Schools, pharmacists and small traders need to compare small masses by hand, without electricity, in rooms with draughts, dust and changing humidity. They need an equal-arm beam balance with two pans, standing in its own glazed case with a lockable drawer for the weights. It is used daily by people of varying care, so its pivots must not wear while pans are loaded. Loads are placed off-centre as often as not, and this must not change the reading.

The case stands on an ordinary bench, often a little out of level. The user's notebook lies in front of it, so opening the front may take little bench. One person carries the case between rooms.

The maker is an instrument workshop with its own joinery. The volume pays for no dies or moulds, and sliding wooden parts need at least 0.5 mm of play a side.

| Target or limit | Value |
|---|---|
| Yearly volume | 200 |
| Load | 250 g in each pan |
| Response to 10 mg, also at full load | 1.5 mm or more at the scale |
| Error from unequal arms at 250 g | 50 mg at most |
| Largest vessel | 70 mm across, 160 mm high |
| Bench out of level, any direction | 1° corrected; level shown to 0.5° |
| Releasing and arresting the beam | one hand, no change of grip, 10 N at most at the fingers |
| Front opening | 280 mm high or more; stays where left; 30 N at most to open |
| Bench taken in front while weighing | 50 mm at most |
| Box of weights to go in the drawer | 340 x 190 x 60 mm |
| Careless pull on a handle | 100 N |
| Size closed, with handles | 520 wide, 330 deep, 660 mm high |
| Mass | 13 kg at most |

**Design reasoning**

**What 10 mg asks of the beam**

The response sets the balance's proportions, so I start there. An excess mass tilts the beam until the beam's own restoring moment stops it. With arms of 115 mm and a pointer tip 248.5 mm below the pivots, 10 mg moves the tip 1.5 mm if the restoring moment is at most 0.010 x 115 x 248.5 / 1.5 = 190 g·mm. Arms of 80 mm would allow only 133 g·mm. That matters because the outer pivots carry about 700 g at full load, hangers included, and every 0.05 mm that they lie below the middle one adds 35 g·mm. I keep 115 mm. The pans, 101 mm across, then stay 56 mm clear of the pillar and 37 mm clear of the side frames.

The beam is a solid tapered plate of free-cutting brass, 5 mm thick and 20 mm deep in the middle. A cast openwork beam would be lighter, but needs a pattern that 200 a year won't pay for. Each end carries 3.4 N, so the middle sees 3.4 x 115 = 391 N·mm. Above the centre seat 9.5 mm of depth is left, and counting only the 2.5 mm of width beside the stud hole gives about 10 MPa. Stiffness and straightness matter here, strength doesn't.

The pivots are three hardened O1 knives with 60° edges, all in one plane. They stand on the floors of close seats, milled in one set-up before the outline frees the beam, and are cemented in. Their flanks are ground to 4.00 mm for seats of 4.04 mm. Milling alone won't hold the arms to 0.02%, which is 0.023 mm. So a slit behind each end knife leaves a 2 mm web, and an M2 set screw springs the slit open to lengthen the shorter arm. Knurled nuts at the beam's ends set the zero, and a nut on a stem above sets the restoring moment, which I estimate at 131 g·mm.

Each pan hangs from a V bearing on its knife and can also swing fore and aft on a pin through that bearing. The load therefore hangs plumb under the edge even when it stands off the pan's middle, as long as the hanger swings free. Its carrier hangs 37 mm from the back pane, so a compact 250 g weight can stand 37 / 250 x (250 x 240 + 100 x 200) / 250 = 47 mm in front of the pan's middle, past the edge of the pan's floor. A case 20 mm shallower would leave 17 mm, and the weight would spoil the reading from 22 mm out. The hanger's legs pass in front of and behind the beam, 120 mm apart. With legs in the beam's own plane, the inner one would run into it.

**Sparing the edges**

The beam must rest on something other than its edges while pans are loaded. Two cone-pointed screws, 69 mm either side of the middle, hold it in sockets, with the centre knife 0.5 mm clear of its bearings. To weigh, the bearings rise, take the knife and lift the beam another 3.5 mm.

A 6 mm lift rod inside the pillar does this. An M6 screw under it would need four turns for 4 mm, which means changing grip. An eccentric with 2 mm of throw does it in 190°. The rod carries about 10 N. Throw and friction together make 10 x (2 + 0.2 x 7.5 + 0.2 x 3) = 41 N·mm, or about 3 N at the rim of a 26 mm knob. The eccentric stops 5° past its top, where a cross pin meets the board, so the load holds it there. The pillar is stock brass tube, 16 mm with a 3 mm wall. Turned ends are soldered into it, and each guides the rod on a land only 5 mm long.

**Level on a poor bench**

I could put levelling feet under the case, but then pulling out a drawer full of weights would shift the load on them. Instead the balance stands on its own oak board inside the case, on one fixed foot and two screws. The screws lie 165 mm either side and 160 mm in front of the fixed foot. A 1° slope in the worst direction needs 230 x tan 1° = 4.0 mm, and the screws have 5 mm each way. A plumb bob on 209 mm of line and bob hangs over a 2 mm eye. A point over the eye's rim is 1 mm off, or 0.27°.

**A front that doesn't take the bench**

Two hinged doors in the 406 mm opening would each sweep 203 mm of bench. A rising sash takes none beyond its peg, which stands out 20 mm. Counterweights would need pockets, and the posts are only 22 mm thick with a 6 mm groove already in them. Friction would change with humidity. So a sprung bolt on the sash clicks over a brass rack, which holds it every 6 mm from 6 to 324 mm. A trigger behind the sash rail would bring the finger down on the sill, and the last 30 mm could have no teeth. So the trigger is a 4 mm pin, soldered into the bolt, that comes out through a slot in the rail; the bolt covers the slot against draughts. The sash's tongues and the drawer have 0.5 mm of play a side.

The case is mahogany: four posts, with rails and panels on stub tenons in routed mortises with round ends. Glass 2 mm thick lies in putty behind pinned fillets. The panes cover 0.50 m² and weigh 2.5 kg; 4 mm glass would double that and take my estimate of 11.9 kg to 14.4 kg. The floor is at 140 mm, over a drawer with 385 x 233 x 76 mm inside, clear of the pull's screw heads. The sash's front strip of moulding shuts on the top with a 7 mm half lap against dust.

**Making and assembly**

Solid wood is planed, routed and sanded, with the grain along each piece; the outside of the case and the board are varnished. Round brass and steel parts are turned from bar. The beam, bearing carrier and brackets are milled, and the beam's inside corners are rounded for the cutter. Flat parts such as the rack and beam rest are laser cut, and bent where needed. Hangers and the drawer's bail are bent from wire, and the pans are spun and nickel plated. Glass, lock, standard screws, studs, dowels and spring pins are bought.

The side frames are glued first, then joined by the back and front rails. Floor and top follow, then glass and rack, then the drawer. The balance is built on its board: pillar, shaft, rod, beam, hangers, pans. It goes in through the open front, and the sash slides down last with its bolt held back.

**Check against the brief**

- Load, 250 g a pan: met, about 10 MPa in the beam and 1.75 x 51 / 1.53 = 58 MPa in the hangers' wire, where even soft brass takes about 100. A web sprung out by 0.023 mm sees 97,000 x 0.023 x 1 / (9.5 x 2.5) = 94 MPa; how far its screw may go has to be worked out.
- Response: 10 mg gives 0.010 x 115 x 248.5 / 131 = 2.2 mm, and 1.7 mm with the outer edges 0.05 mm low at full load. Met on an estimated moment; to be tested.
- Unequal arms: to be tested and set on every balance by changing over two equal weights.
- Vessel: met; there is about 230 mm of height over the pan, whose floor is 88 mm across.
- Levelling: met, 4.0 mm needed of 5 mm; level shown to 0.27°.
- Release: force met, about 3 N. Turning 190° without a change of grip is near the limit of a hand; to be tested.
- Opening: height met, 324 mm. The rack holds the sash from 6 mm up, to within 6 mm of where it is left; below 6 mm it drops shut. The buyer has yet to be asked whether that counts as staying where left; if not, the rack needs finer teeth. The sash weighs about 13.5 N and should lift with 15 N; to be tested.
- Bench in front: met, 20 mm with the drawer shut; the weights are taken out first.
- Weights box: met, 340 x 190 x 60 mm in 385 x 233 x 76 mm.
- Handles at 100 N: the bail sees 50 x 27 / 4.2 = 321 MPa and the sash peg 100 x 18 / 11.5 = 157 MPa. Drawn brass takes about 300 MPa, so the peg holds, but the bail needs 4 mm wire, which brings it to 50 x 27 / 6.3 = 214 MPa and still fits its 4.5 mm eyes. The catch bolt, with the sash's weight added, sees 114 x 13 / 30 = 49 MPa; the 15.5 mm of sash rail below the trigger's slot would alone see 114 x 70 / 721 = 11 MPa, little for mahogany. All but the bail met by calculation; the screws in the wood are to be tested.
- Size: met, 464 x 311 x 598 mm.
- Mass: about 11.9 kg estimated; to be weighed.
- Carrying: not shown. The board stands loose, and the floor needs stops around its feet.
- Humidity: not shown for the drawer. Its 88 mm of height lies across the grain with 1 mm of play in all; the swelling has to be worked out.
- Yearly volume, 200: met; no piece needs a die or mould.

Two more needs are missed, and must be met before release: pivots that don't wear under loaded pans, and weighing out of the draught. The rests spare only the centre edge; the hangers stay on the outer two, which can still wear while the pans are loaded. The beam rest needs arms that hold up both stirrups as the beam sinks, so that these edges come free too. A pointer at the scale's end, 9 mm out, already lowers an outer edge by 9 x 115 / 248.5 = 4.2 mm, so the beam must sink further than its 3.5 mm; the arms and the eccentric's longer throw have to be worked out. The knob lies behind the sash, so the front is open while the beam is released. Against draughts the lift must turn a quarter, pillar foot included, so that its knob sits outside a side wall, within the 520 mm of width, and that wall's panel must rise to take the shaft. The shaft's outer piece goes in after the balance; its hole, which must leave room for levelling yet let in no draught, has to be worked out. Shutting the sash takes two hands, one on the peg and a finger on the trigger. The raised sash reaches 922 mm above the bench. The hanger's front leg stands before the pan, and vessels go in beside it. Only its weight keeps the beam on its rests: with a beam of 1.83 N and hangers of 0.98 N, one pan alone tips it at (1.83 x 69 + 0.98 x 138) / 46 = 5.7 N, over twice the rated load. A knob forced hard against either stop will dent the oak above the pin, so a brass plate must be let in at each, one either side of the shaft.

Open points, not yet in the model that follows; all hold up its release:

- outer edges relieved at rest
- beam released behind a shut front
- thicker bail, plates over the stop pin, stops for the board's feet

design.py (build123d, millimetres) builds the pieces and their assembly, and ends with product, the parts list, where each made piece names the folder of its shop programs. Its other words: bodies: what moves as one, the first standing still; joins: how the copies of a body hold; joints: a tree, each at 0 in the pose drawn; stops: copies that meet at the end of a range; followers: pushed along until they touch; springs: their two ends; cables: drawn only; order: each copy with the way it comes from, and how far; show: about six seconds of the product at work; carries: the load of its use; yearly: how many are made in a year; spec: the ratings, loads, sizes and flows of such a product; turn: leaves its place by turning. Part 1 of 2:

FILE: design.py
"""Equal-arm balance for 250 g, on its levelling board in a glazed mahogany case with a rising sash and a drawer."""
from math import cos, degrees, radians, sin, tan

from build123d import *


# Screw holes, by the screw's size
M2, M2_5, M3, M4, M6 = 2, 2.5, 3, 4, 6
PITCH, CLEAR = {M2: 0.4, M2_5: 0.45, M3: 0.5, M4: 0.7, M6: 1}, {M2: 2.4, M2_5: 2.7, M3: 3.4, M4: 4.5, M6: 6.6}
SUNK_HEAD, WASHER_T, THIN_NUT_H = {M2: 4.48, M3: 6.72}, {M3: 0.5, M4: 0.8}, 1.5  # ISO 10642, ISO 7089, ISO 4035 M3
FITTING_SCREW, BRACKET_SCREW = 2.5, 3
WOOD_PILOT, WOOD_SCREW_L = {FITTING_SCREW: 1.75, BRACKET_SCREW: 2.1}, {FITTING_SCREW: 12, BRACKET_SCREW: 16}
GLUE_FIT, SLIP_FIT, PLAY, EDGE_BREAK = 0.2, 0.1, 0.5, 0.4

# Case
WIDTH, DEPTH, HEIGHT, FLOOR_Z, PLINTH_H = 450, 284, 598, 140, 30
TOP_T, OVERHANG, NOSE_R, TOP_CORNER_R, CAP_LAP, CAP_GAP = 16, 7, 6, 10, 7, 1
POST_W, POST_T, POST_R = 34, 22, 3
STILE_W, RAIL_W, FRAME_T, MOULD_R = 20, 30, 18, 5
MOULD_END_R = 0.5  # the mouldings run out at the corners in place of a mitre
FLOOR_T, RUNNER_W, RUNNER_T = 9, 20, 12
LIP, REBATE, GLASS_T, GLASS_ROOM, PUTTY = 7, 6, 2, 1, 0.1
TENON_T, TENON_L, HAUNCH = 6, 10, 9
GROOVE_X, GROOVE_W, GROOVE_DEEP, TONGUE_L, STUB_DEEP = POST_W - FRAME_T / 2, 7, 6, 5, 10
DOWEL_D, DOWEL_L, SIDE_DOWELS, LONG_DOWELS = 6, 25, (-40, 40), (-140, 0, 140)
POST_H, PANEL_H, OPENING = HEIGHT - TOP_T, FLOOR_Z + REBATE, WIDTH - 2 * POST_T
SILL_Z, SILL_DEEP, SASH_H = FLOOR_Z - FLOOR_T - RUNNER_T, POST_W - REBATE, POST_H - FLOOR_Z
MORTISE_DEEP, FILLET_W, RUNNER_ZS = REBATE + TENON_L + PLAY, FRAME_T - LIP - PUTTY - GLASS_T, (PLINTH_H - RUNNER_T, SILL_Z)
SIDE_SIGHT, FRONT_SIGHT, BACK_SIGHT = DEPTH - 2 * POST_W, OPENING - 2 * STILE_W, OPENING - 2 * REBATE
TALL_SIGHT, SASH_SIGHT, SEAM_Y = POST_H - RAIL_W - PANEL_H, SASH_H - 2 * RAIL_W, POST_W - DEPTH / 2

# Sash catch and its rack; places count from the tip of the bolt when the sash is shut
RACK_W, RACK_T, RACK_Y, RACK_TOP, RACK_SCREWS = 7, 8, 23, 345, (-5, 338)
TOOTH_H, TOOTH_PITCH, FIRST_TOOTH, TEETH = 2, 6, 6, 54
CATCH_Z, CATCH_T, CATCH_L, CATCH_H, CATCH_NECK, CATCH_BEVEL, CATCH_BACK, CATCH_PLAY = 15, 5, 73, 8, 6, 4, 1.5, 0.3
CATCH_CASE_X, CATCH_CASE_H, CATCH_CASE_T, CATCH_SCREWS, CATCH_SCREW_L = (12, 56), 18, 8, [(18, -4.5), (50, -4.5)], 20
LUG_X, LUG_W, POCKET_X, POCKET_W, POCKET_R = 28, 5, (23, 45), 7.5, 2.75
TRIGGER_X, TRIGGER_D, TRIGGER_L, TRIGGER_R, TRIGGER_SPIGOT = 66, 4, FRAME_T + 12, 1, 3
SPRING_D, SPRING_WIRE, SPRING_COILS, SPRING_FREE, SPRING_L = 4.5, 0.4, 12, 21, POCKET_X[1] - LUG_X - LUG_W
CATCH_X, STAYS = RACK_W - OPENING / 2, [FIRST_TOOTH + n * TOOTH_PITCH for n in range(TEETH)]

# Drawer and fittings. A turned profile is a row of steps, each (diameter, length) or (diameter, length, end diameter).
DRAWER_W, DRAWER_H, DRAWER_L = OPENING - 2 * PLAY, SILL_Z - PLINTH_H - 2 * PLAY, DEPTH - FRAME_T
SIDE_T, PLY_T, HOUSING = 10, 6, 5
PULL_Z, PULL_W, PULL_T, PULL_BELLY, PULL_NOOK_R = 66, 62, 1.5, 13, 3.5
ARCH_R, ARCH_TOP, ARCH_W, ARCH_ANGLE = 70, 16, 12, 64
RIM_W, RIM_T, RIM_IN, RIM_ANGLE, FLUTE_R, FLUTE_DEEP, FLUTE_ANGLE = 6, 3, 3.5, 62, 1, 0.7, 70
KEY_Z, KEYHOLE_D, KEY_SLOT_W, KEY_SLOT_L = 69, 7, 4, 9
PULL_X, PULL_POST_D, PULL_POST_H, PULL_POST_R = 23, 8, 13, 2
BAIL_D, BAIL_EYE, BAIL_OUT, BAIL_X, BAIL_FOOT, BAIL_EAR_R, BAIL_FOOT_R = 3.5, 4.5, 8, 36, (20, -24), 5.5, 32
PULL_HOLE, PULL_SHANK, PULL_THREAD = 6, 8, 9
LOCK_W, LOCK_H, LOCK_T, LOCK_BODY, LOCK_DEEP, LOCK_R = 38, 46, 1.5, (20, 34), 10, 4
LOCK_SCREWS = [(x, DRAWER_H - down) for x in (-15, 15) for down in (8, 40)]
BOLT_W, BOLT_T, BOLT_H, BOLT_Y, THROW = 14, 4, 14, 12, 6
LIFT_W, LIFT_H, LIFT_T, LIFT_SCREW_X = 30, 12, 2, 9.5
PEG, PEG_L, PEG_BALL_R = [(7, 6), (7, 8, 4.5)], 18, 3
PEG_SPIGOT, PEG_SPIGOT_L = 5, 12

# Board and feet; places count from the pillar's axis
PILLAR_Y, BOARD_W, BOARD_FRONT, BOARD_BACK, BOARD_T, FOOT_H = 28, 374, -115, 75, 20, 32
INLAY_Y, INLAY_W, INLAY_H = -89, 42, 28
LEVELLING_FEET = [(x, -100) for x in (-165, 165)]
TOE, LEVELLING_WHEEL = (3, 2, 7), [(7, 10), (22, 5), (9, 8)]
BACK_FOOT, BACK_FOOT_D, INLAY_T = (0, 60), 10, 1.5
BUSH_D, BUSH_KNURL, BUSH_L, BUSH_FLANGE_D, BUSH_FLANGE, LEVEL_TRAVEL = 10, 10.08, 10, 14, 2, 5
FEET, FOOT_L, BOARD_Z = [*LEVELLING_FEET, BACK_FOOT], FOOT_H + BUSH_L - 1, FLOOR_Z + FOOT_H

# Pillar
BASE_D, BASE_W, BASE_T, BASE_BEVEL, BASE_BOLT_X = 56, 34, 5, 0.8, 21.5
THUMB_NUT, RING, RING_RADII = [(8, 13), (11, 3)], [(27, 5), (20, 6)], (3, 1.5)
PILLAR_D, PILLAR_L, CAPITAL, CAPITAL_R = 16, 240, [(20, 4), (25, 7.5), (38, 2.5)], 1.5
PILLAR_WALL, PLUG_L, PLUG_PLAY, RING_SPIGOT, THUMB_THREAD, CAPITAL_THREAD = 3, 12, 0.3, 12, 10.5, 6.5
LAND, RELIEF_D = 5, 6.5  # the rod runs on a short land at each end of the pillar
REST_T, REST_W, REST_HUB_D, REST_EYE_D, REST_ROOT, REST_ANGLE, REST_R, REST_X, REST_RISE = 3, 6, 28, 8, 16, 30, 60, 69, 13
REST_SCREW_HEAD, REST_SCREW_L, INDEX_SCREW_HEAD, INDEX_SCREW_L = [(5.5, 2), (4.5, 1, M3)], 11, [(9, 4)], 12
POINT_D, POINT_ANGLE, SOCKET_Z, SOCKET_L = 0.6, 60, 1, 0.5
REST_FIXINGS, GUIDE_Y, GUIDE_D, GUIDE_SEAT, GUIDE_SLOT, GUIDE_L, GUIDE_IN = [(x, 5) for x in (-7, 7)], -8.5, 3, 2.97, 4, 16, 6
SCALE_Z, SCALE_Y, SCALE_W, SCALE_ENDS, SCALE_T, SCALE_SCREW_X, PLATE_R = 232, -15, 40, (-5, 17), 1.5, 13, 1
TICKS, TICK_PITCH, TICK_W, TICK_DEEP, TICK_LENGTHS = 13, 1.5, 0.2, 0.3, (10, 8, 8)
HOLDER_W, HOLDER_T, HOLDER_H, SADDLE_W, NOOK_R = 32, 4, 8, 12, 3.5
PLUMB_X, BOB_Z, BOB_SPIKE = 22, 256, (3.5, 13, 1.6)
BOB_BODY, BOB_EYE, BOB_BORE, LINE_HOLE, LINE_D = [(0.6, 5, 8), (8, 7), (8, 4, BOB_SPIKE[0])], 25, 0.6, 1, 0.3
INDEX_Z, INDEX_R, INDEX_W, INDEX_H, INDEX_EYE, INDEX_PLAY, INDEX_SEAT = 248, 13, 7, 6, 2, 0.25, 2
RING_H, CAPITAL_H, BOB_H = (sum(step[1] for step in steps) for steps in (RING, CAPITAL, [*BOB_BODY, BOB_SPIKE]))
PLUG_D, RING_Z = PILLAR_D - 2 * PILLAR_WALL - PLUG_PLAY, BOARD_Z + BOARD_T + BASE_T
PILLAR_Z = RING_Z + RING_H
REST_Z = PILLAR_Z + PILLAR_L + CAPITAL_H
PLUMB_EYE = REST_T / 2 + (PLUMB_X - REST_ROOT) * tan(radians(REST_ANGLE)) - REST_T / 2 / cos(radians(REST_ANGLE))
POINT_TAPER = 2 * tan(radians(POINT_ANGLE / 2))

# Lift
KNOB_Y, KNOB_D, KNOB_T, KNOB_R, HUB_D, KNOB_HUB_L = BOARD_FRONT + 8, 26, 7, 1.5, 9, 26
DISH_R, DISH_BALL_R, DISH_DEEP = 7, 3, 1.5
BORE, JOURNAL, CROSS_PIN, PIN_IN, KNOB_BORE_L, ROD_THREAD, SHAFT_FLOAT = 6, 5.95, 3, 5, 12, 7, 1
CAM_D, CAM_W, CAM_THROW, CAM_HUB_L, PAST_CENTRE, STOP_REACH, STOP_W = 15, 8, 2, 10, 5, 15, 8
WELL_D, CHANNEL_W, CHANNEL_DEEP = 24, 11, 15.5
BRACKET_W, BRACKET_T, BRACKET_FLANGE, BRACKET_SCREW_X, BRACKET_BORE = 40, 10, 3.5, 15, 6.2
SHAFT_H, CAM_Y, SHAFT_L = BOARD_T / 2, -CAM_W / 2 - CAM_HUB_L, CAM_W / 2 - KNOB_Y + KNOB_BORE_L - 1
BRACKET_YS = (KNOB_Y + SHAFT_FLOAT + BRACKET_T / 2, CAM_Y - SHAFT_FLOAT - BRACKET_T / 2)
STOP_DEEP = SHAFT_H + STOP_REACH * sin(radians(PAST_CENTRE)) + CROSS_PIN / 2 * cos(radians(PAST_CENTRE))
SHAFT_Z = BOARD_Z + SHAFT_H
ROD_Z = SHAFT_Z - CAM_THROW + CAM_D / 2

# Beam and hangers; their heights count from the plane of the three edges
EDGE_Z, ARM, BEAM_T, BEAM_TOP, BEAM_BELLY, BELLY_X = 482, 115, 5, 15.5, -4.5, 10
WAIST_X, WAIST_Z, WAIST_R, NECK_X, NECK_Z, NECK_R, HEEL_R = 101, -0.5, 3, 108, 9, 5, 5.5
BEAM_TIP, TIP_UNDER, TIP_OVER, STUD_Z, STUD_L, STUD_OUT = 128, -10.5, -3.5, -6.5, 20, 16
SLIT_W, SLIT_R, SLIT_LEAN, WEB_T, ARM_SCREW_Z, ARM_SCREW_L = 2.5, 1, 15, 2, -4.7, 10
ZERO_X, ZERO_NUT, GRAVITY_GAP, CHECK_NUT, GRAVITY_NUT = 135, (11, 2.5), 3.5, (9.5, 2.5), [(5, 2.5), (17, 2.5), (15, 1.5, 4.5)]
KNIFE_W, KNIFE_H, KNIFE_ANGLE, KNIFE_CHAMFER, KNIFE_RAKE, KNIFE_CLEAR, KNIFE_FIT = 4, 6, 60, 1, 10, 0.5, 0.04
BEARING_W, BEARING_L, BEARING_H, VEE_DEEP, VEE_R, END_FLOAT = 6, 9, 4, 1.5, 1.5, 0.8
CARRIER_W, CARRIER_L, CARRIER_H, CARRIER_FLOOR = 16, 26, 29, 8
THRUST_T, THRUST_H, THRUST_SCREW_X, PLATE_SCREW_L = 1, 18, 5.5, 5
POINTER_T, POINTER_W, POINTER_Y, POINTER_L, POINTER_TIP, TAPER_Z = 1.5, 6, -20, 264, 0.8, -45
POINTER_PLATE, POINTER_PLATE_W = (-18, 15), 18
POINTER_SCREW_X, POINTER_SCREW_L = 5, 6
END_BEARING_W, END_BEARING_H, END_BEARING_RAKE, PIVOT_Z, PIVOT_D, PIVOT_HOLE = 5, 6, 20, 2.2, 1.5, 1.7
STIRRUP_T, STIRRUP_L, STIRRUP_FOOT, WINDOW_L, WINDOW_R = 8, 18, -2, 12, 1.5
WIRE_D, BOW_R, BOW_SLOPE, BOW_Y, BOW_FOOT_Z, FERRULE = 2.5, 5, 38, 60, -248, [(7, 1), (7, 4, 4)]
CRADLE_T, CRADLE_W, CRADLE_DROP, CRADLE_POINT = 1.5, 8, 6, 3
HOOP_D, HOOP_BORE = 80, 66  # under the pan
PAN_D, PAN_FLOOR_D, PAN_H, PAN_T, PAN_RIM, PAN_RADII = 101, 88, 10, 0.5, 3, [3, 2]
CARRIER_Z, GRAVITY_Z = REST_Z + REST_T + PLAY, BEAM_TOP + POINTER_T + GRAVITY_GAP
ROD_L, SEAT_Z = CARRIER_Z - ROD_Z, EDGE_Z - KNIFE_CLEAR + VEE_DEEP - BEARING_H - GLUE_FIT / 2 - CARRIER_Z
REST_TIP_Z, INDEX_TIP_Y = SOCKET_Z - POINT_D / POINT_TAPER, PILLAR_D / 2 - (INDEX_SEAT - POINT_D) / POINT_TAPER

ON, UNDER = (Align.CENTER, Align.CENTER, Align.MIN), (Align.CENTER, Align.CENTER, Align.MAX)
UP, DOWN, LEFT, RIGHT, FRONT, BACK = (0, 0, 1), (0, 0, -1), (-1, 0, 0), (1, 0, 0), (0, -1, 0), (0, 1, 0)
BOTH, CUT = (-1, 1), Mode.SUBTRACT


def span(size, middle=0):
    return middle - size / 2, middle + size / 2


def block(xs, ys, zs, mode=Mode.ADD):
    """A box between two values on each axis."""
    with Locations((xs[0], ys[0], zs[0])):
        Box(xs[1] - xs[0], ys[1] - ys[0], zs[1] - zs[0], align=Align.MIN, mode=mode)


def rounds(*steps, z=0):
    """A turned profile, its steps stacked up the z axis."""
    outline = [(0, z)]
    for d, length, *end in steps:
        outline += [(d / 2, z), ((end or [d])[0] / 2, z + length)]
        z += length
    with BuildSketch(Plane.XZ) as half:
        Polygon(*dict.fromkeys(outline), (0, z), align=None)
    revolve(half.sketch, Axis.Z)


def rims(part, d=None):
    """The circular edges of one diameter, or of the largest, lowest first."""
    circles = part.edges().filter_by(GeomType.CIRCLE)
    radius = d / 2 if d else max(e.radius for e in circles)
    return circles.filter_by(lambda e: abs(e.radius - radius) < 0.005).sort_by(Axis.Z)


def drill(d, depth, facing, *mouths, sink=0):
    """Holes in a face that looks one way, plain or countersunk."""
    with Locations(*[Plane(mouth, z_dir=facing) for mouth in mouths]):
        if sink:
            CounterSinkHole(d / 2, sink / 2, depth, 90)
        else:
            Cylinder(d / 2, depth, align=UNDER, mode=CUT)


def tap(d, depth, facing, *mouths):
    """Blind threads, drilled two and a half pitches deeper."""
    drill(d, depth, facing, *mouths)
    drill(d - PITCH[d], depth + 2.5 * PITCH[d], facing, *mouths)


def pilots(screw_d, facing, *mouths, depth=0):
    drill(WOOD_PILOT[screw_d], depth or WOOD_SCREW_L[screw_d], facing, *mouths)


def threaded_end(d, length):
    """The steps of a thread behind its relief."""
    relief = round(4 * PITCH[d]) / 2
    return (d - 1.4 * PITCH[d], relief), (d, length - relief)


def bent(corners, radii):
    """The centre line of a bent wire or strip."""
    with BuildLine() as line:
        FilletPolyline(*corners, radius=radii)
    return line.wire()


def mirrored(*right):
    """The corners of a symmetric line, from those of its right half."""
    return [(-x, y) for x, y in reversed(right)] + list(right)


def strip(line, thickness):
    """The edge view of a bent strip."""
    with BuildSketch() as view:
        trace(line, thickness)
    return view.sketch


# Case. Frame members have their outer face at y = 0 and their glazing rebate inside.

def mortises(length, low_rail):
    """The mortises for a frame's two rails: x from the outer face, y along the stile."""
    with BuildSketch() as slots:
        for low, high in ((HAUNCH, low_rail - REBATE), (length - RAIL_W + REBATE, length - HAUNCH)):
            with Locations((LIP + (TENON_T + GLUE_FIT) / 2, (low + high) / 2)):
                SlotCenterToCenter(high - low, TENON_T + GLUE_FIT, rotation=90)
    return slots.sketch


def stile(length, width, thick, low_rail):
    """A right-hand stile, its sight edge at x = 0, moulded between the rails."""
    sight = length - RAIL_W - low_rail
    with BuildPart() as p:
        block((-width, width), (0, thick), (0, length))
        with BuildSketch(Plane.XZ), Locations((-2 * MOULD_END_R, low_rail + sight / 2)):
            RectangleRounded(4 * MOULD_END_R, sight, MOULD_END_R)
        extrude(amount=-thick, mode=CUT)
        fillet(p.faces().sort_by(Axis.Y)[0].inner_wires()[0].edges(), MOULD_R)
        split(bisect_by=Plane.YZ)
        block((0, REBATE), (LIP, thick), (0, length), CUT)
        with BuildSketch(Plane.YZ):
            add(mortises(length, low_rail))
        extrude(amount=MORTISE_DEEP, mode=CUT)
    return p.part


def rail(sight, width, thick, dowels=(), moulded=True):
    """A rail, its sight edge upward, with a long and a short shoulder at each tenon."""
    with BuildPart() as p:
        block(span(sight), (0, LIP), (0, width))
        if moulded:
            fillet(p.edges().group_by(Axis.Z)[-1].sort_by(Axis.Y)[0], MOULD_R)
        block(span(sight + 2 * REBATE), (LIP, thick), (0, width - REBATE))
        block(span(sight + 2 * (REBATE + TENON_L)), (LIP, LIP + TENON_T), (HAUNCH, width - REBATE))
        for x in dowels:
            drill(DOWEL_D, DOWEL_L / 2 + PLAY, DOWN, (x, thick / 2, 0))
    return p.part


def post():
    with BuildPart() as p:
        add(stile(POST_H, POST_W, POST_T, PANEL_H))
        fillet(p.edges().group_by(Axis.X)[-1].sort_by(Axis.Y)[0], POST_R)
    return p.part


def front_post():
    """Grooved for the sash; sill and plinth have their own mortises, whose round ends pinch the tenons' corners."""
    inside = Plane((GROOVE_X, POST_T, 0), x_dir=UP, z_dir=BACK)
    with BuildPart() as p:
        add(post())
        block(span(GROOVE_W, GROOVE_X), (POST_T - GROOVE_DEEP, POST_T), (FLOOR_Z - GROOVE_W, POST_H), CUT)
        with BuildSketch(inside):
            for low, high in ((-GROOVE_W, PLINTH_H), (SILL_Z, FLOOR_Z)):
                with Locations(((low + high) / 2, 0)):
                    SlotCenterToCenter(high - low - 3 * PLAY, GROOVE_W)
        extrude(amount=-STUB_DEEP, mode=CUT)
    return p.part


def make_left_front_post():
    with BuildPart() as p:
        add(front_post())
        pilots(FITTING_SCREW, BACK, *[(POST_W - RACK_Y, POST_T, FLOOR_Z + CATCH_Z + rise) for rise in RACK_SCREWS], depth=CATCH_SCREW_L - RACK_W + 1)
    return p.part


def make_right_front_post():
    return mirror(front_post(), Plane.YZ)


def make_right_back_post():
    with BuildPart() as p:
        add(post())
        block((POST_W - LIP, POST_W), (POST_T, POST_T + REBATE), (0, POST_H))
        with BuildSketch(Plane((POST_W, POST_T + REBATE, 0), x_dir=LEFT, z_dir=BACK)):
            add(mortises(POST_H, PANEL_H))
        extrude(amount=-MORTISE_DEEP, mode=CUT)
    return p.part


def make_left_back_post():
    return mirror(make_right_back_post(), Plane.YZ)


def make_sash_stile():
    with BuildPart() as p:
        add(stile(SASH_H, STILE_W - PLAY, FRAME_T, RAIL_W))
        block((STILE_W - PLAY, STILE_W + TONGUE_L), span(GROOVE_W - 2 * PLAY, FRAME_T / 2), (0, SASH_H))
    return p.part


def make_side_rail():
    return rail(SIDE_SIGHT, RAIL_W, POST_T, SIDE_DOWELS)


def make_sash_head():
    return rail(FRONT_SIGHT, RAIL_W, FRAME_T, LONG_DOWELS)


def make_back_rail():
    return rail(BACK_SIGHT, RAIL_W, FRAME_T, LONG_DOWELS, moulded=False)


def make_back_panel():
    return rail(BACK_SIGHT, PANEL_H, FRAME_T, moulded=False)

def make_side_panel():
    with BuildPart() as p:
        add(rail(SIDE_SIGHT, PANEL_H, POST_T))
        for z in RUNNER_ZS:
            block(span(DEPTH), (POST_T - HOUSING, POST_T), (z, z + RUNNER_T + GLUE_FIT), CUT)
    return p.part


def make_sash_rail():
    with BuildPart() as p:
        add(rail(FRONT_SIGHT, RAIL_W, FRAME_T))
        pilots(FITTING_SCREW, FRONT, *[(s * LIFT_SCREW_X, 0, RAIL_W / 2) for s in BOTH])
        drill(PEG_SPIGOT, PEG_SPIGOT_L - LIFT_T + 1, FRONT, (0, 0, RAIL_W / 2))
        pilots(FITTING_SCREW, BACK, *[(CATCH_X + x, FRAME_T, CATCH_Z + y) for x, y in CATCH_SCREWS], depth=CATCH_SCREW_L - CATCH_CASE_T + 1)
        # the trigger's slot, as long as the bolt's travel needs
        with BuildSketch(Plane.XZ), Locations((CATCH_X + TRIGGER_X + (CATCH_BACK - TOOTH_H) / 2, CATCH_Z + CATCH_NECK / 2)):
            SlotOverall(TRIGGER_D + TOOTH_H + CATCH_BACK + 2 * PLAY, TRIGGER_D + 2 * PLAY)
        extrude(amount=-FRAME_T, mode=CUT)
    return p.part


def front_rail(height):
    with BuildPart() as p:
        block(span(OPENING), (0, SILL_DEEP), (0, height))
        block(span(OPENING + 2 * (STUB_DEEP - PLAY)), span(GROOVE_W - GLUE_FIT, FRAME_T / 2), (0, height))
    return p.part


def make_plinth():
    return front_rail(PLINTH_H)

def make_sill():
    with BuildPart() as p:
        add(front_rail(FLOOR_Z - SILL_Z))
        with BuildSketch(), Locations((0, BOLT_Y)):  # mortise for the lock's bolt
            SlotCenterToCenter(BOLT_W + 2, BOLT_T + 2)
        extrude(amount=THROW, mode=CUT)
    return p.part


def make_runner():
    with BuildPart() as p:
        block(span(SIDE_SIGHT + 2 * (REBATE - PLAY)), (0, RUNNER_W), (0, RUNNER_T))
    return p.part


def make_floor():  # planed to fit between sill and back panel, so that no air rises from the drawer
    with BuildPart() as p:
        block(span(OPENING - 2 * PLAY), (0, DEPTH - SILL_DEEP - FRAME_T), (-FLOOR_T, 0))
    return p.part


def roof(keep, seam, rebate_ys, rebate_zs):
    """The moulded top of joined boards; its front strip rises with the sash, and shuts on it with a half lap that keeps out dust."""
    with BuildPart() as p:
        with BuildSketch():
            RectangleRounded(WIDTH + 2 * OVERHANG, DEPTH + 2 * OVERHANG, TOP_CORNER_R)
        extrude(amount=TOP_T)
        fillet(p.edges().filter_by(Plane.XY), NOSE_R)
        drill(DOWEL_D, DOWEL_L / 2 + PLAY, DOWN, *DOWELS)
        split(bisect_by=Plane.XZ.offset(-seam), keep=keep)
        block(span(2 * WIDTH), rebate_ys, rebate_zs, CUT)
    return p.part


def make_top():
    return roof(Keep.BOTTOM, SEAM_Y + CAP_GAP, (SEAM_Y, SEAM_Y + CAP_LAP + CAP_GAP), (TOP_T / 2, TOP_T))


def make_sash_cap():
    return roof(Keep.TOP, SEAM_Y + CAP_LAP, (SEAM_Y, SEAM_Y + CAP_LAP), (0, TOP_T / 2 + SLIP_FIT))


def glazing_fillet(sight):
    half = (sight - PLAY) / 2
    with BuildPart() as p:
        with BuildSketch(Plane.XZ):
            Polygon((-half, 0), (half, 0), (half + REBATE, REBATE), (-half - REBATE, REBATE), align=None)
        extrude(amount=-FILLET_W)
    return p.part


def make_side_fillet():
    return glazing_fillet(SIDE_SIGHT)


def make_front_fillet():
    return glazing_fillet(FRONT_SIGHT)


def make_back_fillet():
    return glazing_fillet(BACK_SIGHT)


def make_tall_fillet():
    return glazing_fillet(TALL_SIGHT)


def make_sash_fillet():
    return glazing_fillet(SASH_SIGHT)


def make_rack():  # it stands on the sill; the bolt clicks up over its teeth, and the sash stays on any of them
    with BuildPart() as p:
        block((-RACK_W, 0), (-CATCH_Z, RACK_TOP), span(RACK_T))
        with BuildSketch(), Locations([(0, rise) for rise in STAYS]):
            Polygon((0, 0), (0, TOOTH_PITCH - PLAY), (-TOOTH_H, 0), align=None)
        extrude(amount=RACK_T, both=True, mode=CUT)
        drill(CLEAR[FITTING_SCREW], RACK_W, RIGHT, *[(0, rise) for rise in RACK_SCREWS], sink=2 * FITTING_SCREW)
    return p.part


def make_catch_bolt():  # a finger draws it back while the other hand lowers the sash by its peg; its neck's ends are its stops
    with BuildPart() as p:
        with BuildSketch():
            Polygon((0, 0), (CATCH_L, 0), (CATCH_L, CATCH_H), (CATCH_BEVEL, CATCH_H), align=None)
        extrude(amount=-CATCH_T)
        block((CATCH_CASE_X[0] - CATCH_BACK, CATCH_CASE_X[1] + TOOTH_H + 2 * PLAY), (CATCH_NECK, CATCH_H), (-CATCH_T, 0), CUT)
        block((LUG_X, LUG_X + LUG_W), (-LUG_W, 0), (-CATCH_T, 0))
        drill(TRIGGER_SPIGOT, CATCH_T, UP, (TRIGGER_X, CATCH_NECK / 2, 0))
    return p.part


def make_trigger():  # it comes out through a slot in the sash rail, which the bolt covers from behind
    with BuildPart() as p:
        rounds((TRIGGER_SPIGOT - SLIP_FIT, CATCH_T), (TRIGGER_D, TRIGGER_L), z=-CATCH_T)
        fillet(rims(p, TRIGGER_D)[-1], TRIGGER_R)
    return p.part


def make_catch_case():  # screwed to the back of the sash rail, which closes its channel and its spring pocket
    with BuildPart() as p:
        block(CATCH_CASE_X, span(CATCH_CASE_H), (-CATCH_CASE_T, 0))
        block(CATCH_CASE_X, span(CATCH_NECK + CATCH_PLAY, CATCH_NECK / 2), (-CATCH_T - CATCH_PLAY, 0), CUT)
        with BuildSketch(), Locations((sum(POCKET_X) / 2, POCKET_R - POCKET_W / 2)):
            RectangleRounded(POCKET_X[1] - POCKET_X[0], POCKET_W + 2 * POCKET_R, POCKET_R)
        extrude(amount=-CATCH_T - CATCH_PLAY, mode=CUT)
        drill(CLEAR[FITTING_SCREW], CATCH_CASE_T, DOWN, *[(*at, -CATCH_CASE_T) for at in CATCH_SCREWS], sink=2 * FITTING_SCREW)
    return p.part


def make_sash_spring():  # presses the bolt into the rack with 2 to 3 N
    return turned((SPRING_D, SPRING_L), bore=SPRING_D - 2 * SPRING_WIRE)


def make_lift_plate():
    with BuildPart() as p:
        with BuildSketch():
            SlotOverall(LIFT_W, LIFT_H)
            Circle(PEG_SPIGOT / 2, mode=CUT)
        extrude(amount=LIFT_T)
        drill(CLEAR[FITTING_SCREW], LIFT_T, UP, *[(s * LIFT_SCREW_X, 0, LIFT_T) for s in BOTH], sink=2 * FITTING_SCREW)
    return p.part


def make_lift_peg():
    with BuildPart() as p:
        rounds((PEG_SPIGOT - SLIP_FIT, PEG_SPIGOT_L), *PEG, z=-PEG_SPIGOT_L)
        with Locations((0, 0, PEG_L - PEG_BALL_R)):
            Sphere(PEG_BALL_R)
    return p.part


# Drawer

def keyhole():
    with BuildSketch() as hole:
        Circle(KEYHOLE_D / 2)
        with Locations((0, -KEY_SLOT_L / 2)):
            SlotCenterToCenter(KEY_SLOT_L, KEY_SLOT_W, rotation=90)
    return hole.sketch


def lock_room():
    """The outside of a half-mortise drawer lock, in its place in the drawer front."""
    with BuildPart() as p:
        for w, h, deep in ((LOCK_W, LOCK_H, LOCK_T), (*LOCK_BODY, LOCK_DEEP)):
            with BuildSketch(Plane.XZ.offset(-FRAME_T)), Locations((0, DRAWER_H)):
                RectangleRounded(w, 2 * h, LOCK_R)
            extrude(amount=deep)
        split(bisect_by=Plane.XY.offset(DRAWER_H), keep=Keep.BOTTOM)
    return p.part


def make_drawer_front():
    with BuildPart() as p:
        block((0, DRAWER_W / 2), (0, PLY_T), (0, DRAWER_H))
        block((0, DRAWER_W / 2 - SIDE_T), (PLY_T, FRAME_T), (0, DRAWER_H))
        # the tongue that locks into the side
        block((0, DRAWER_W / 2 - SIDE_T + HOUSING - GLUE_FIT), (FRAME_T - PLY_T, FRAME_T), (0, DRAWER_H))
        mirror(about=Plane.YZ)
        block(span(DRAWER_W), (FRAME_T - PLY_T, FRAME_T), (PLY_T, 2 * PLY_T + GLUE_FIT), CUT)
        add(lock_room(), mode=CUT)
        with BuildSketch(Plane.XZ), Locations((0, KEY_Z)):
            add(keyhole())
        extrude(amount=-FRAME_T, mode=CUT)
        for d, depth in ((PULL_HOLE, PULL_SHANK), (CLEAR[M3], FRAME_T)):
            drill(d, depth, FRONT, *[(s * PULL_X, 0, PULL_Z) for s in BOTH])
        pilots(FITTING_SCREW, BACK, *[(x, FRAME_T - LOCK_T, z) for x, z in LOCK_SCREWS])
    return p.part


def make_drawer_side():
    length = DRAWER_L - PLY_T
    with BuildPart() as p:
        block(span(length), (0, SIDE_T), (0, DRAWER_H))
        block(span(length), (SIDE_T - HOUSING, SIDE_T), (PLY_T, 2 * PLY_T + GLUE_FIT), CUT)
        for s in BOTH:
            block(span(PLY_T + GLUE_FIT, s * (length / 2 - 1.5 * PLY_T)), (SIDE_T - HOUSING, SIDE_T), (0, DRAWER_H), CUT)
    return p.part


def drawer_panel(depth):
    with BuildPart() as p:
        block(span(DRAWER_W - 2 * (SIDE_T - HOUSING + PLAY)), (0, depth), (0, PLY_T))
    return p.part


def make_drawer_bottom():
    return drawer_panel(DRAWER_L - FRAME_T)


def make_drawer_back():
    return drawer_panel(DRAWER_H - 2 * PLY_T)


def pull_arch(inset, angle):
    """An arc that follows the upper edge of the pull plate."""
    with BuildLine() as arch:
        CenterArc((0, ARCH_TOP - ARCH_R), ARCH_R - inset, 90 - angle / 2, angle)
    return arch.edge()


def make_pull_plate():
    left, right = mirrored((PULL_W / 2, 0))
    with BuildPart() as p:
        with BuildSketch() as outline:
            with BuildLine():
                ThreePointArc(left, (0, -PULL_BELLY), right)
                Polyline(right, (0, ARCH_TOP - RIM_IN), left)
            make_face()
            SlotArc(pull_arch(ARCH_W / 2, ARCH_ANGLE), ARCH_W)
            fillet(outline.vertices().sort_by_distance((0, 0))[:2], PULL_NOOK_R)
        extrude(amount=PULL_T)
        with BuildSketch():
            SlotArc(pull_arch(RIM_IN, RIM_ANGLE), RIM_W)
        extrude(amount=RIM_T)
        flute = Pos(0, 0, RIM_T - FLUTE_DEEP + FLUTE_R) * pull_arch(RIM_IN, FLUTE_ANGLE)
        with BuildSketch(Plane(flute @ 0, z_dir=flute % 0)):
            Circle(FLUTE_R)
        sweep(path=flute, mode=CUT)
        with BuildSketch(), Locations((0, KEY_Z - PULL_Z)):
            add(keyhole())
        extrude(amount=PULL_T, mode=CUT)
        drill(PULL_HOLE, PULL_T, UP, *[(s * PULL_X, 0, PULL_T) for s in BOTH])
    return p.part


def make_pull_post():
    with BuildPart() as p:
        rounds((PULL_HOLE - SLIP_FIT, PULL_SHANK), (PULL_POST_D, PULL_POST_H), z=-PULL_SHANK)
        fillet(rims(p)[-1], PULL_POST_R)
        tap(M3, PULL_THREAD, DOWN, (0, 0, -PULL_SHANK))
        drill(BAIL_EYE, PULL_POST_D, FRONT, (0, -PULL_POST_D / 2, BAIL_OUT))
    return p.part


def wire_form(line, d):
    with BuildPart() as p:
        with BuildSketch(Plane(line @ 0, z_dir=line % 0)):
            Circle(d / 2)
        sweep(path=line)
    return p.part


def bail_line():
    return bent(mirrored(BAIL_FOOT, (BAIL_X, 0), (PULL_X - BAIL_EYE, 0)), [BAIL_EAR_R, BAIL_FOOT_R, BAIL_FOOT_R, BAIL_EAR_R])


def make_bail():
    return wire_form(bail_line(), BAIL_D)


# Board, feet and pillar

def make_board():
    with BuildPart() as p:
        block(span(BOARD_W), (BOARD_FRONT, BOARD_BACK), (0, BOARD_T))
        with BuildSketch(Plane.XY.offset(BOARD_T)), Locations((0, INLAY_Y)):
            Ellipse(INLAY_W / 2, INLAY_H / 2)
        extrude(amount=-INLAY_T, mode=CUT)
        # the underside
        block(span(CHANNEL_W), (BOARD_FRONT, 0), (0, CHANNEL_DEEP), CUT)
        with BuildSketch(), Locations((0, CAM_Y + PIN_IN)):  # the stop pin meets this pocket's roof
            SlotCenterToCenter(2 * STOP_REACH, STOP_W)
        extrude(amount=STOP_DEEP, mode=CUT)
        drill(WELL_D, BOARD_T, DOWN, (0, 0, 0))
        drill(CLEAR[M4], BOARD_T, DOWN, *mirrored((BASE_BOLT_X, 0)))
        drill(BUSH_D, BUSH_L + LEVEL_TRAVEL + 1, DOWN, *FEET)
        pilots(BRACKET_SCREW, DOWN, *[(s * BRACKET_SCREW_X, y) for s in BOTH for y in BRACKET_YS])
    return p.part


def make_inlay():
    with BuildPart() as p:
        with BuildSketch():
            Ellipse((INLAY_W - PLAY) / 2, (INLAY_H - PLAY) / 2)
        extrude(amount=INLAY_T)
    return p.part


def make_foot_bush():  # pressed into the board
    # the crests of its knurl, which stand proud of this diameter and bite into the wood, are left off
    with BuildPart() as p:
        rounds((BUSH_FLANGE_D, BUSH_FLANGE), (BUSH_KNURL, BUSH_L), z=-BUSH_FLANGE)
        chamfer(rims(p, BUSH_KNURL)[-1], EDGE_BREAK)
        Hole(M6 / 2)
    return p.part


def foot(*steps):
    """A pointed foot whose thread ends just inside its bush."""
    with BuildPart() as p:
        rounds(*steps, *threaded_end(M6, FOOT_L - sum(step[1] for step in steps)))
        chamfer(rims(p), EDGE_BREAK)
        chamfer(rims(p, M6)[-1], 0.7 * PITCH[M6])
    return p.part


def make_levelling_screw():
    return foot(TOE, *LEVELLING_WHEEL)


def make_back_foot():
    return foot(TOE, (BACK_FOOT_D, FOOT_H - BUSH_FLANGE - TOE[1]))


def make_pillar_foot():
    with BuildPart() as p:
        with BuildSketch():
            Circle(BASE_D / 2)
            Rectangle(BASE_D, BASE_W, mode=Mode.INTERSECT)
        extrude(amount=BASE_T)
        chamfer(p.edges().group_by(Axis.Z)[-1], BASE_BEVEL)
        Hole(RING_SPIGOT / 2)
        drill(CLEAR[M4], BASE_T, DOWN, *mirrored((BASE_BOLT_X, 0)))
    return p.part


def make_thumb_nut():
    with BuildPart() as p:
        rounds(*THUMB_NUT)
        chamfer(rims(p), EDGE_BREAK)
        tap(M4, THUMB_THREAD, DOWN, (0, 0, 0))
    return p.part


def rod_guide(p, facing):
    """A reamed bore, relieved from the end that plugs into the pillar."""
    plug_end = p.faces().sort_by(Axis((0, 0, 0), facing))[-1].center()
    Hole(BORE / 2)
    drill(RELIEF_D, p.part.bounding_box().size.Z - LAND, facing, plug_end)


def make_base_ring():
    with BuildPart() as p:
        rounds((RING_SPIGOT - SLIP_FIT, BASE_T - PLAY), *RING, (PLUG_D, PLUG_L), z=PLAY - BASE_T)
        for (d, length), radius in zip(RING, RING_RADII):
            fillet(rims(p, d)[-1], radius)
        rod_guide(p, UP)
    return p.part


def make_pillar():
    with BuildPart() as p:
        rounds((PILLAR_D, PILLAR_L))
        chamfer(rims(p), EDGE_BREAK)
        Hole(PILLAR_D / 2 - PILLAR_WALL)
        drill(M3, PILLAR_D / 4, FRONT, (0, -PILLAR_D / 2, SCALE_Z - PILLAR_Z))
        # the index screw's point seats here, and so fixes the plumb index
        drill(INDEX_SEAT, PILLAR_D / 4, BACK, (0, PILLAR_D / 2, INDEX_Z + INDEX_H / 2 - PILLAR_Z))
    return p.part


def make_capital():
    with BuildPart() as p:
        rounds((PLUG_D, PLUG_L), *CAPITAL, z=-CAPITAL_H - PLUG_L)
        fillet([rims(p, d)[0] for d, length in CAPITAL], CAPITAL_R)
        rod_guide(p, DOWN)
        tap(M3, CAPITAL_THREAD, UP, *REST_FIXINGS)
        drill(GUIDE_SEAT, GUIDE_IN + 1, UP, (0, GUIDE_Y, 0))
    return p.part


def beam_rest_line():
    low, high, knee = REST_T / 2, REST_T / 2 + REST_RISE, REST_ROOT + REST_RISE / tan(radians(REST_ANGLE))
    return bent(mirrored((REST_ROOT, low), (knee, high), (REST_X, high)), [REST_R, 1.5 * REST_T, 1.5 * REST_T, REST_R])

def make_beam_rest():
    eyes = [(s * REST_X, 0, REST_RISE) for s in BOTH]
    with BuildPart() as p:
        with BuildSketch(Plane.XZ):
            add(strip(beam_rest_line(), REST_T))
        extrude(amount=REST_W / 2, both=True)
        Cylinder(REST_HUB_D / 2, REST_T, align=ON)
        with Locations(*eyes):
            Cylinder(REST_EYE_D / 2, REST_T, align=ON)
        drill(M3, REST_T, DOWN, *eyes)
        drill(CLEAR[BORE], REST_T, DOWN, (0, 0, 0))
        drill(GUIDE_D + PLAY, REST_T, DOWN, (0, GUIDE_Y, 0))
        drill(CLEAR[M3], REST_T, UP, *[(x, y, REST_T) for x, y in REST_FIXINGS], sink=SUNK_HEAD[M3])
        # the plumb line hangs from the lower rim of this eye
        with Locations(Pos(PLUMB_X, 0, PLUMB_EYE) * Rot(Y=-REST_ANGLE) * Pos((LINE_HOLE - LINE_D) / 2, 0, REST_T / 2)):
            Hole(LINE_HOLE / 2, REST_T)
    return p.part


def thumb_screw(head, length):
    """An M3 screw with a knurled head, the tip of its cone point at the origin."""
    point = (M3 - POINT_D) / POINT_TAPER
    with BuildPart() as p:
        rounds(*head, (M3, length - point), (M3, point, POINT_D), z=-length - sum(step[1] for step in head))
        chamfer(rims(p), EDGE_BREAK)
    return p.part


def make_rest_screw():
    return thumb_screw(REST_SCREW_HEAD, REST_SCREW_L)


def make_index_screw():
    return thumb_screw(INDEX_SCREW_HEAD, INDEX_SCREW_L)


def make_scale_bracket():
    with BuildPart() as p:
        block(span(HOLDER_W), (SCALE_Y, SCALE_Y + HOLDER_T), span(HOLDER_H))
        block(span(SADDLE_W), (SCALE_Y, -SADDLE_W / 2), span(HOLDER_H))
        fillet(p.edges().filter_by(Axis.Z).group_by(Axis.Y)[1].sort_by(Axis.X)[1:3], NOOK_R)
        Hole(PILLAR_D / 2)
        drill(CLEAR[M3], -SCALE_Y, FRONT, (0, SCALE_Y, 0), sink=SUNK_HEAD[M3])
        drill(M2, HOLDER_T, FRONT, *mirrored((SCALE_SCREW_X, SCALE_Y)))
    return p.part

def ticks():
    """The place and length of each division of the scale."""
    return [(n * TICK_PITCH, TICK_LENGTHS[n % len(TICK_LENGTHS)]) for n in range(-(TICKS // 2), TICKS // 2 + 1)]


def make_scale():
    with BuildPart() as p:
        block(span(SCALE_W), SCALE_ENDS, (0, SCALE_T))
        fillet(p.edges().filter_by(Axis.Z), PLATE_R)
        drill(CLEAR[M2], SCALE_T, DOWN, *mirrored((SCALE_SCREW_X, 0)))
        for x, length in ticks():
            block(span(TICK_W, x), (0, length), (SCALE_T - TICK_DEEP, SCALE_T), CUT)
    return p.part


def make_plumb_index():  # its eye lies under the bob's point when the board is level
    with BuildPart() as p:
        with BuildSketch() as plan:
            Circle(INDEX_R)
            with Locations((PLUMB_X / 2, 0)):
                SlotCenterToCenter(PLUMB_X, INDEX_W)
            fillet(plan.vertices().sort_by_distance((INDEX_R, 0))[:2], NOOK_R)
        extrude(amount=INDEX_H)
        Hole(PILLAR_D / 2 + INDEX_PLAY)
        drill(INDEX_EYE, INDEX_H, DOWN, (PLUMB_X, -INDEX_PLAY, 0))
        drill(M3, INDEX_R, BACK, (0, INDEX_R, INDEX_H / 2))
    return p.part


def make_plumb_bob():  # its line leaves along its axis, from a knot in the cross hole
    with BuildPart() as p:
        rounds(*BOB_BODY, BOB_SPIKE)
        with Locations(Pos(0, 0, BOB_EYE) * Rot(X=90)):
            Hole(LINE_HOLE / 2)
        drill(BOB_BORE, BOB_H - BOB_EYE, UP, (0, 0, BOB_H))
    return p.part


# Lift. Half a turn of the knob raises rod and bearings; just past the top the stop pin meets the board, and the load can't turn it back.
# Shaft, knob and eccentric lie along z, which points to the user.

def make_knob():
    with BuildPart() as p:
        rounds((HUB_D, KNOB_HUB_L), (KNOB_D, KNOB_T))
        fillet(rims(p), KNOB_R)
        with Locations((0, 0, KNOB_HUB_L + KNOB_T - DISH_DEEP + DISH_BALL_R)):
            Torus(DISH_R, DISH_BALL_R, mode=CUT)
        drill(BORE, KNOB_BORE_L, DOWN, (0, 0, 0))
        drill(CROSS_PIN, HUB_D, FRONT, (0, -HUB_D / 2, PIN_IN))
    return p.part


def make_shaft(d=JOURNAL):
    with BuildPart() as p:
        rounds((d, SHAFT_L), z=-CAM_W / 2)
        chamfer(rims(p), EDGE_BREAK)
        drill(CROSS_PIN, d, FRONT, (0, -d / 2, -CAM_Y - PIN_IN), (0, -d / 2, PIN_IN - KNOB_Y))
    return p.part


def make_eccentric():
    with BuildPart() as p:
        rounds((HUB_D, CAM_HUB_L), z=CAM_W / 2)
        with Locations((CAM_THROW, 0)):
            Cylinder(CAM_D / 2, CAM_W)
        Hole(BORE / 2)
        drill(CROSS_PIN, HUB_D, FRONT, (0, -HUB_D / 2, -CAM_Y - PIN_IN))
    return p.part


def make_shaft_bracket():
    with BuildPart() as p:
        block(span(BRACKET_W), (-SHAFT_H - BRACKET_FLANGE, -SHAFT_H), span(BRACKET_T))
        block(span(CHANNEL_W - 2 * PLAY), (-SHAFT_H, CHANNEL_DEEP - SHAFT_H - 2 * PLAY), span(BRACKET_T))
        Hole(BRACKET_BORE / 2)
        drill(CLEAR[BRACKET_SCREW], BRACKET_FLANGE, FRONT, *mirrored((BRACKET_SCREW_X, -SHAFT_H - BRACKET_FLANGE)), sink=2 * BRACKET_SCREW)
    return p.part


def make_lift_rod(d=JOURNAL):
    with BuildPart() as p:
        rounds((d, ROD_L), *threaded_end(M4, ROD_THREAD))
        chamfer([rims(p)[0], rims(p, M4)[-1]], 0.7 * PITCH[M4])
    return p.part


def make_carrier():
    with BuildPart() as p:
        Box(CARRIER_W, CARRIER_L, CARRIER_H, align=ON)
        block(span(CARRIER_W), span(CARRIER_L - 2 * BEARING_L), (CARRIER_FLOOR, CARRIER_H), CUT)
        block(span(BEARING_W + GLUE_FIT), span(CARRIER_L), (SEAT_Z, CARRIER_H), CUT)  # bearing seats
        drill(M4, CARRIER_FLOOR, DOWN, (0, 0, 0))
        with BuildSketch(), Locations((0, GUIDE_Y)):
            SlotOverall(GUIDE_SLOT, GUIDE_D + SLIP_FIT, rotation=90)
        extrude(amount=CARRIER_FLOOR + 1, mode=CUT)
        for side in BOTH:
            tap(M2, PLATE_SCREW_L, (0, side, 0), *[(s * THRUST_SCREW_X, side * CARRIER_L / 2, CARRIER_H - THRUST_H / 2) for s in BOTH])
    return p.part


def make_thrust_plate():
    with BuildPart() as p:
        Box(CARRIER_W, THRUST_H, THRUST_T, align=ON)
        fillet(p.edges().filter_by(Axis.Z), PLATE_R)
        drill(CLEAR[M2], THRUST_T, DOWN, *mirrored((THRUST_SCREW_X, 0)))
    return p.part


# Beam and hangers

def make_v_bearing(width=BEARING_W, height=BEARING_H):
    """A 90 degree V seat, the bottom of its rounded root at the origin."""
    apex = VEE_R - VEE_R / sin(radians(45))
    with BuildPart() as p:
        block(span(width), span(BEARING_L), (VEE_DEEP - height, VEE_DEEP))
        with BuildSketch(Plane.XZ) as vee:
            Polygon((0, apex), (VEE_DEEP - apex, VEE_DEEP), (apex - VEE_DEEP, VEE_DEEP), align=None)
            fillet(vee.vertices().sort_by(Axis.Y)[0], VEE_R)
        extrude(amount=BEARING_L, both=True, mode=CUT)
    return p.part


def make_end_bearing():  # the hanger swings fore and aft on a pin through it, so it lies flat on its knife wherever the load stands
    with BuildPart() as p:
        add(make_v_bearing(END_BEARING_W, END_BEARING_H))
        for s in BOTH:
            split(bisect_by=Plane((0, s * BEARING_L / 2, VEE_DEEP), z_dir=(0, s, -tan(radians(END_BEARING_RAKE)))), keep=Keep.BOTTOM)
        drill(PIVOT_HOLE, END_BEARING_W, LEFT, (-END_BEARING_W / 2, 0, -PIVOT_Z))
    return p.part


def knife(length):
    """A prism that stands on its edge, the y axis. Its flanks are ground to fit; its ends are raked, so that only the edge's tips can rub."""
    half, bevel = KNIFE_W / 2, KNIFE_W / 2 / tan(radians(KNIFE_ANGLE / 2))
    with BuildPart() as p:
        with BuildSketch(Plane.XZ) as section:
            Polygon((0, 0), (half, bevel), (half, KNIFE_H), (-half, KNIFE_H), (-half, bevel), align=None)
            chamfer(section.vertices().group_by(Axis.Y)[-1], KNIFE_CHAMFER)
        extrude(amount=length, both=True)
        for s in BOTH:
            split(bisect_by=Plane((0, s * length / 2, 0), z_dir=(0, s, tan(radians(KNIFE_RAKE)))), keep=Keep.BOTTOM)
    return p.part


def make_centre_knife():
    return knife(CARRIER_L - END_FLOAT)


def make_end_knife():
    return knife(WINDOW_L - END_FLOAT)


def slit_x(z):
    """The outer wall of the slit between the beam's neck and an end knife."""
    return NECK_X + SLIT_W + (TIP_OVER - z) * tan(radians(SLIT_LEAN))


def socket():
    """The seat for a rest screw's point: a hollow cone, its apex at the origin, drawn out a little along the beam."""
    with BuildPart() as p:
        with BuildSketch(Plane.YZ):
            Polygon((0, 0), *mirrored((BEAM_T / 2, -BEAM_T / POINT_TAPER)), align=None)
        extrude(amount=SOCKET_L / 2, both=True)
        with PolarLocations(SOCKET_L / 2, 2):
            Cone(BEAM_T / 2, 0, BEAM_T / POINT_TAPER, rotation=(0, 0, 90), align=UNDER)
    return p.part


def make_beam():
    """The knives stand on the floors of close seats. A set screw springs each slit open, and so moves its knife out until the arms weigh alike."""
    seat, web = (KNIFE_W + KNIFE_FIT) / 2, TIP_UNDER + WEB_T
    corners = {(0, KNIFE_H): 0, (seat, KNIFE_H): KNIFE_CHAMFER, (seat, BEAM_BELLY): 0, (BELLY_X, BEAM_BELLY): 0,
               (WAIST_X, WAIST_Z): WAIST_R, (WAIST_X, TIP_UNDER): HEEL_R, (BEAM_TIP, TIP_UNDER): 0, (BEAM_TIP, TIP_OVER): 0,
               (ARM + seat, TIP_OVER): 0, (ARM + seat, -KNIFE_H): KNIFE_CHAMFER, (ARM - seat, -KNIFE_H): KNIFE_CHAMFER, (ARM - seat, TIP_OVER): 0,
               (slit_x(TIP_OVER), TIP_OVER): 0, (slit_x(web), web): SLIT_R, (slit_x(web) - SLIT_W, web): SLIT_R,
               (NECK_X, TIP_OVER): 0, (NECK_X, NECK_Z): NECK_R, (BELLY_X, BEAM_TOP): 0, (0, BEAM_TOP): 0}
    with BuildPart() as p:
        with BuildSketch(Plane.XZ) as half:
            Polygon(*corners, align=None)
            for at, radius in corners.items():
                if radius:
                    fillet(half.vertices().sort_by_distance(at)[0], radius)
            mirror(about=Plane.YZ)
        extrude(amount=BEAM_T / 2, both=True)
        for facing, mouth in ((UP, (0, 0, BEAM_TOP)), (LEFT, (-BEAM_TIP, 0, STUD_Z)), (RIGHT, (BEAM_TIP, 0, STUD_Z))):
            tap(M2_5, STUD_L - STUD_OUT + 1, facing, mouth)
        tap(M2, POINTER_SCREW_L - POINTER_T + 1, UP, *[(s * POINTER_SCREW_X, 0, BEAM_TOP) for s in BOTH])
        with Locations(*ARM_SCREWS):
            Cylinder(M2 / 2, 2 * (ARM_SCREW_L - 1), mode=CUT)
        with Locations([(s * REST_X, 0, SOCKET_Z) for s in BOTH]):  # arrested, the beam can't slide, slew or roll in these
            add(socket(), mode=CUT)
    return p.part


def pointer_line():
    """From the tail, across the beam and down to the tip."""
    mid = POINTER_T / 2
    return bent([(POINTER_PLATE[0], mid), (mid - POINTER_Y, mid), (mid - POINTER_Y, -POINTER_L)], 1.5 * POINTER_T)


def make_pointer():  # left soft, so that the adjuster can bend it to the scale, and file its blade or its tail to weight
    with BuildPart() as p:
        with BuildSketch(Plane.XZ):
            add(strip(pointer_line(), POINTER_T))
        extrude(amount=POINTER_W / 2, both=True)
        with BuildSketch(Plane.YZ):
            Polygon((POINTER_TIP / 2, -POINTER_L), (POINTER_W / 2, -POINTER_L), (POINTER_W / 2, TAPER_Z), align=None)
            mirror(about=Plane.YZ)
        extrude(amount=POINTER_T - POINTER_Y, mode=CUT)
        block(POINTER_PLATE, span(POINTER_PLATE_W), (0, POINTER_T))
        drill(CLEAR[M2_5], POINTER_T, DOWN, (0, 0, 0))
        drill(CLEAR[M2], POINTER_T, UP, *[(0, s * POINTER_SCREW_X, POINTER_T) for s in BOTH], sink=SUNK_HEAD[M2])
    return p.part


def knurled_nut(*steps):
    with BuildPart() as p:
        rounds(*steps)
        chamfer(rims(p), EDGE_BREAK)
        Hole(M2_5 / 2)
    return p.part


def make_gravity_nut():  # raised, it makes the beam more sensitive
    return knurled_nut(*GRAVITY_NUT)


def make_check_nut():  # locks the gravity nut
    return knurled_nut(CHECK_NUT)


def make_zero_nut():  # two at each end, locked against each other
    return knurled_nut(ZERO_NUT)


def gable(y, radius):
    """The height of a slope that leaves a circle about the hanger's pin."""
    return PIVOT_Z + radius / cos(radians(BOW_SLOPE)) - y * tan(radians(BOW_SLOPE))
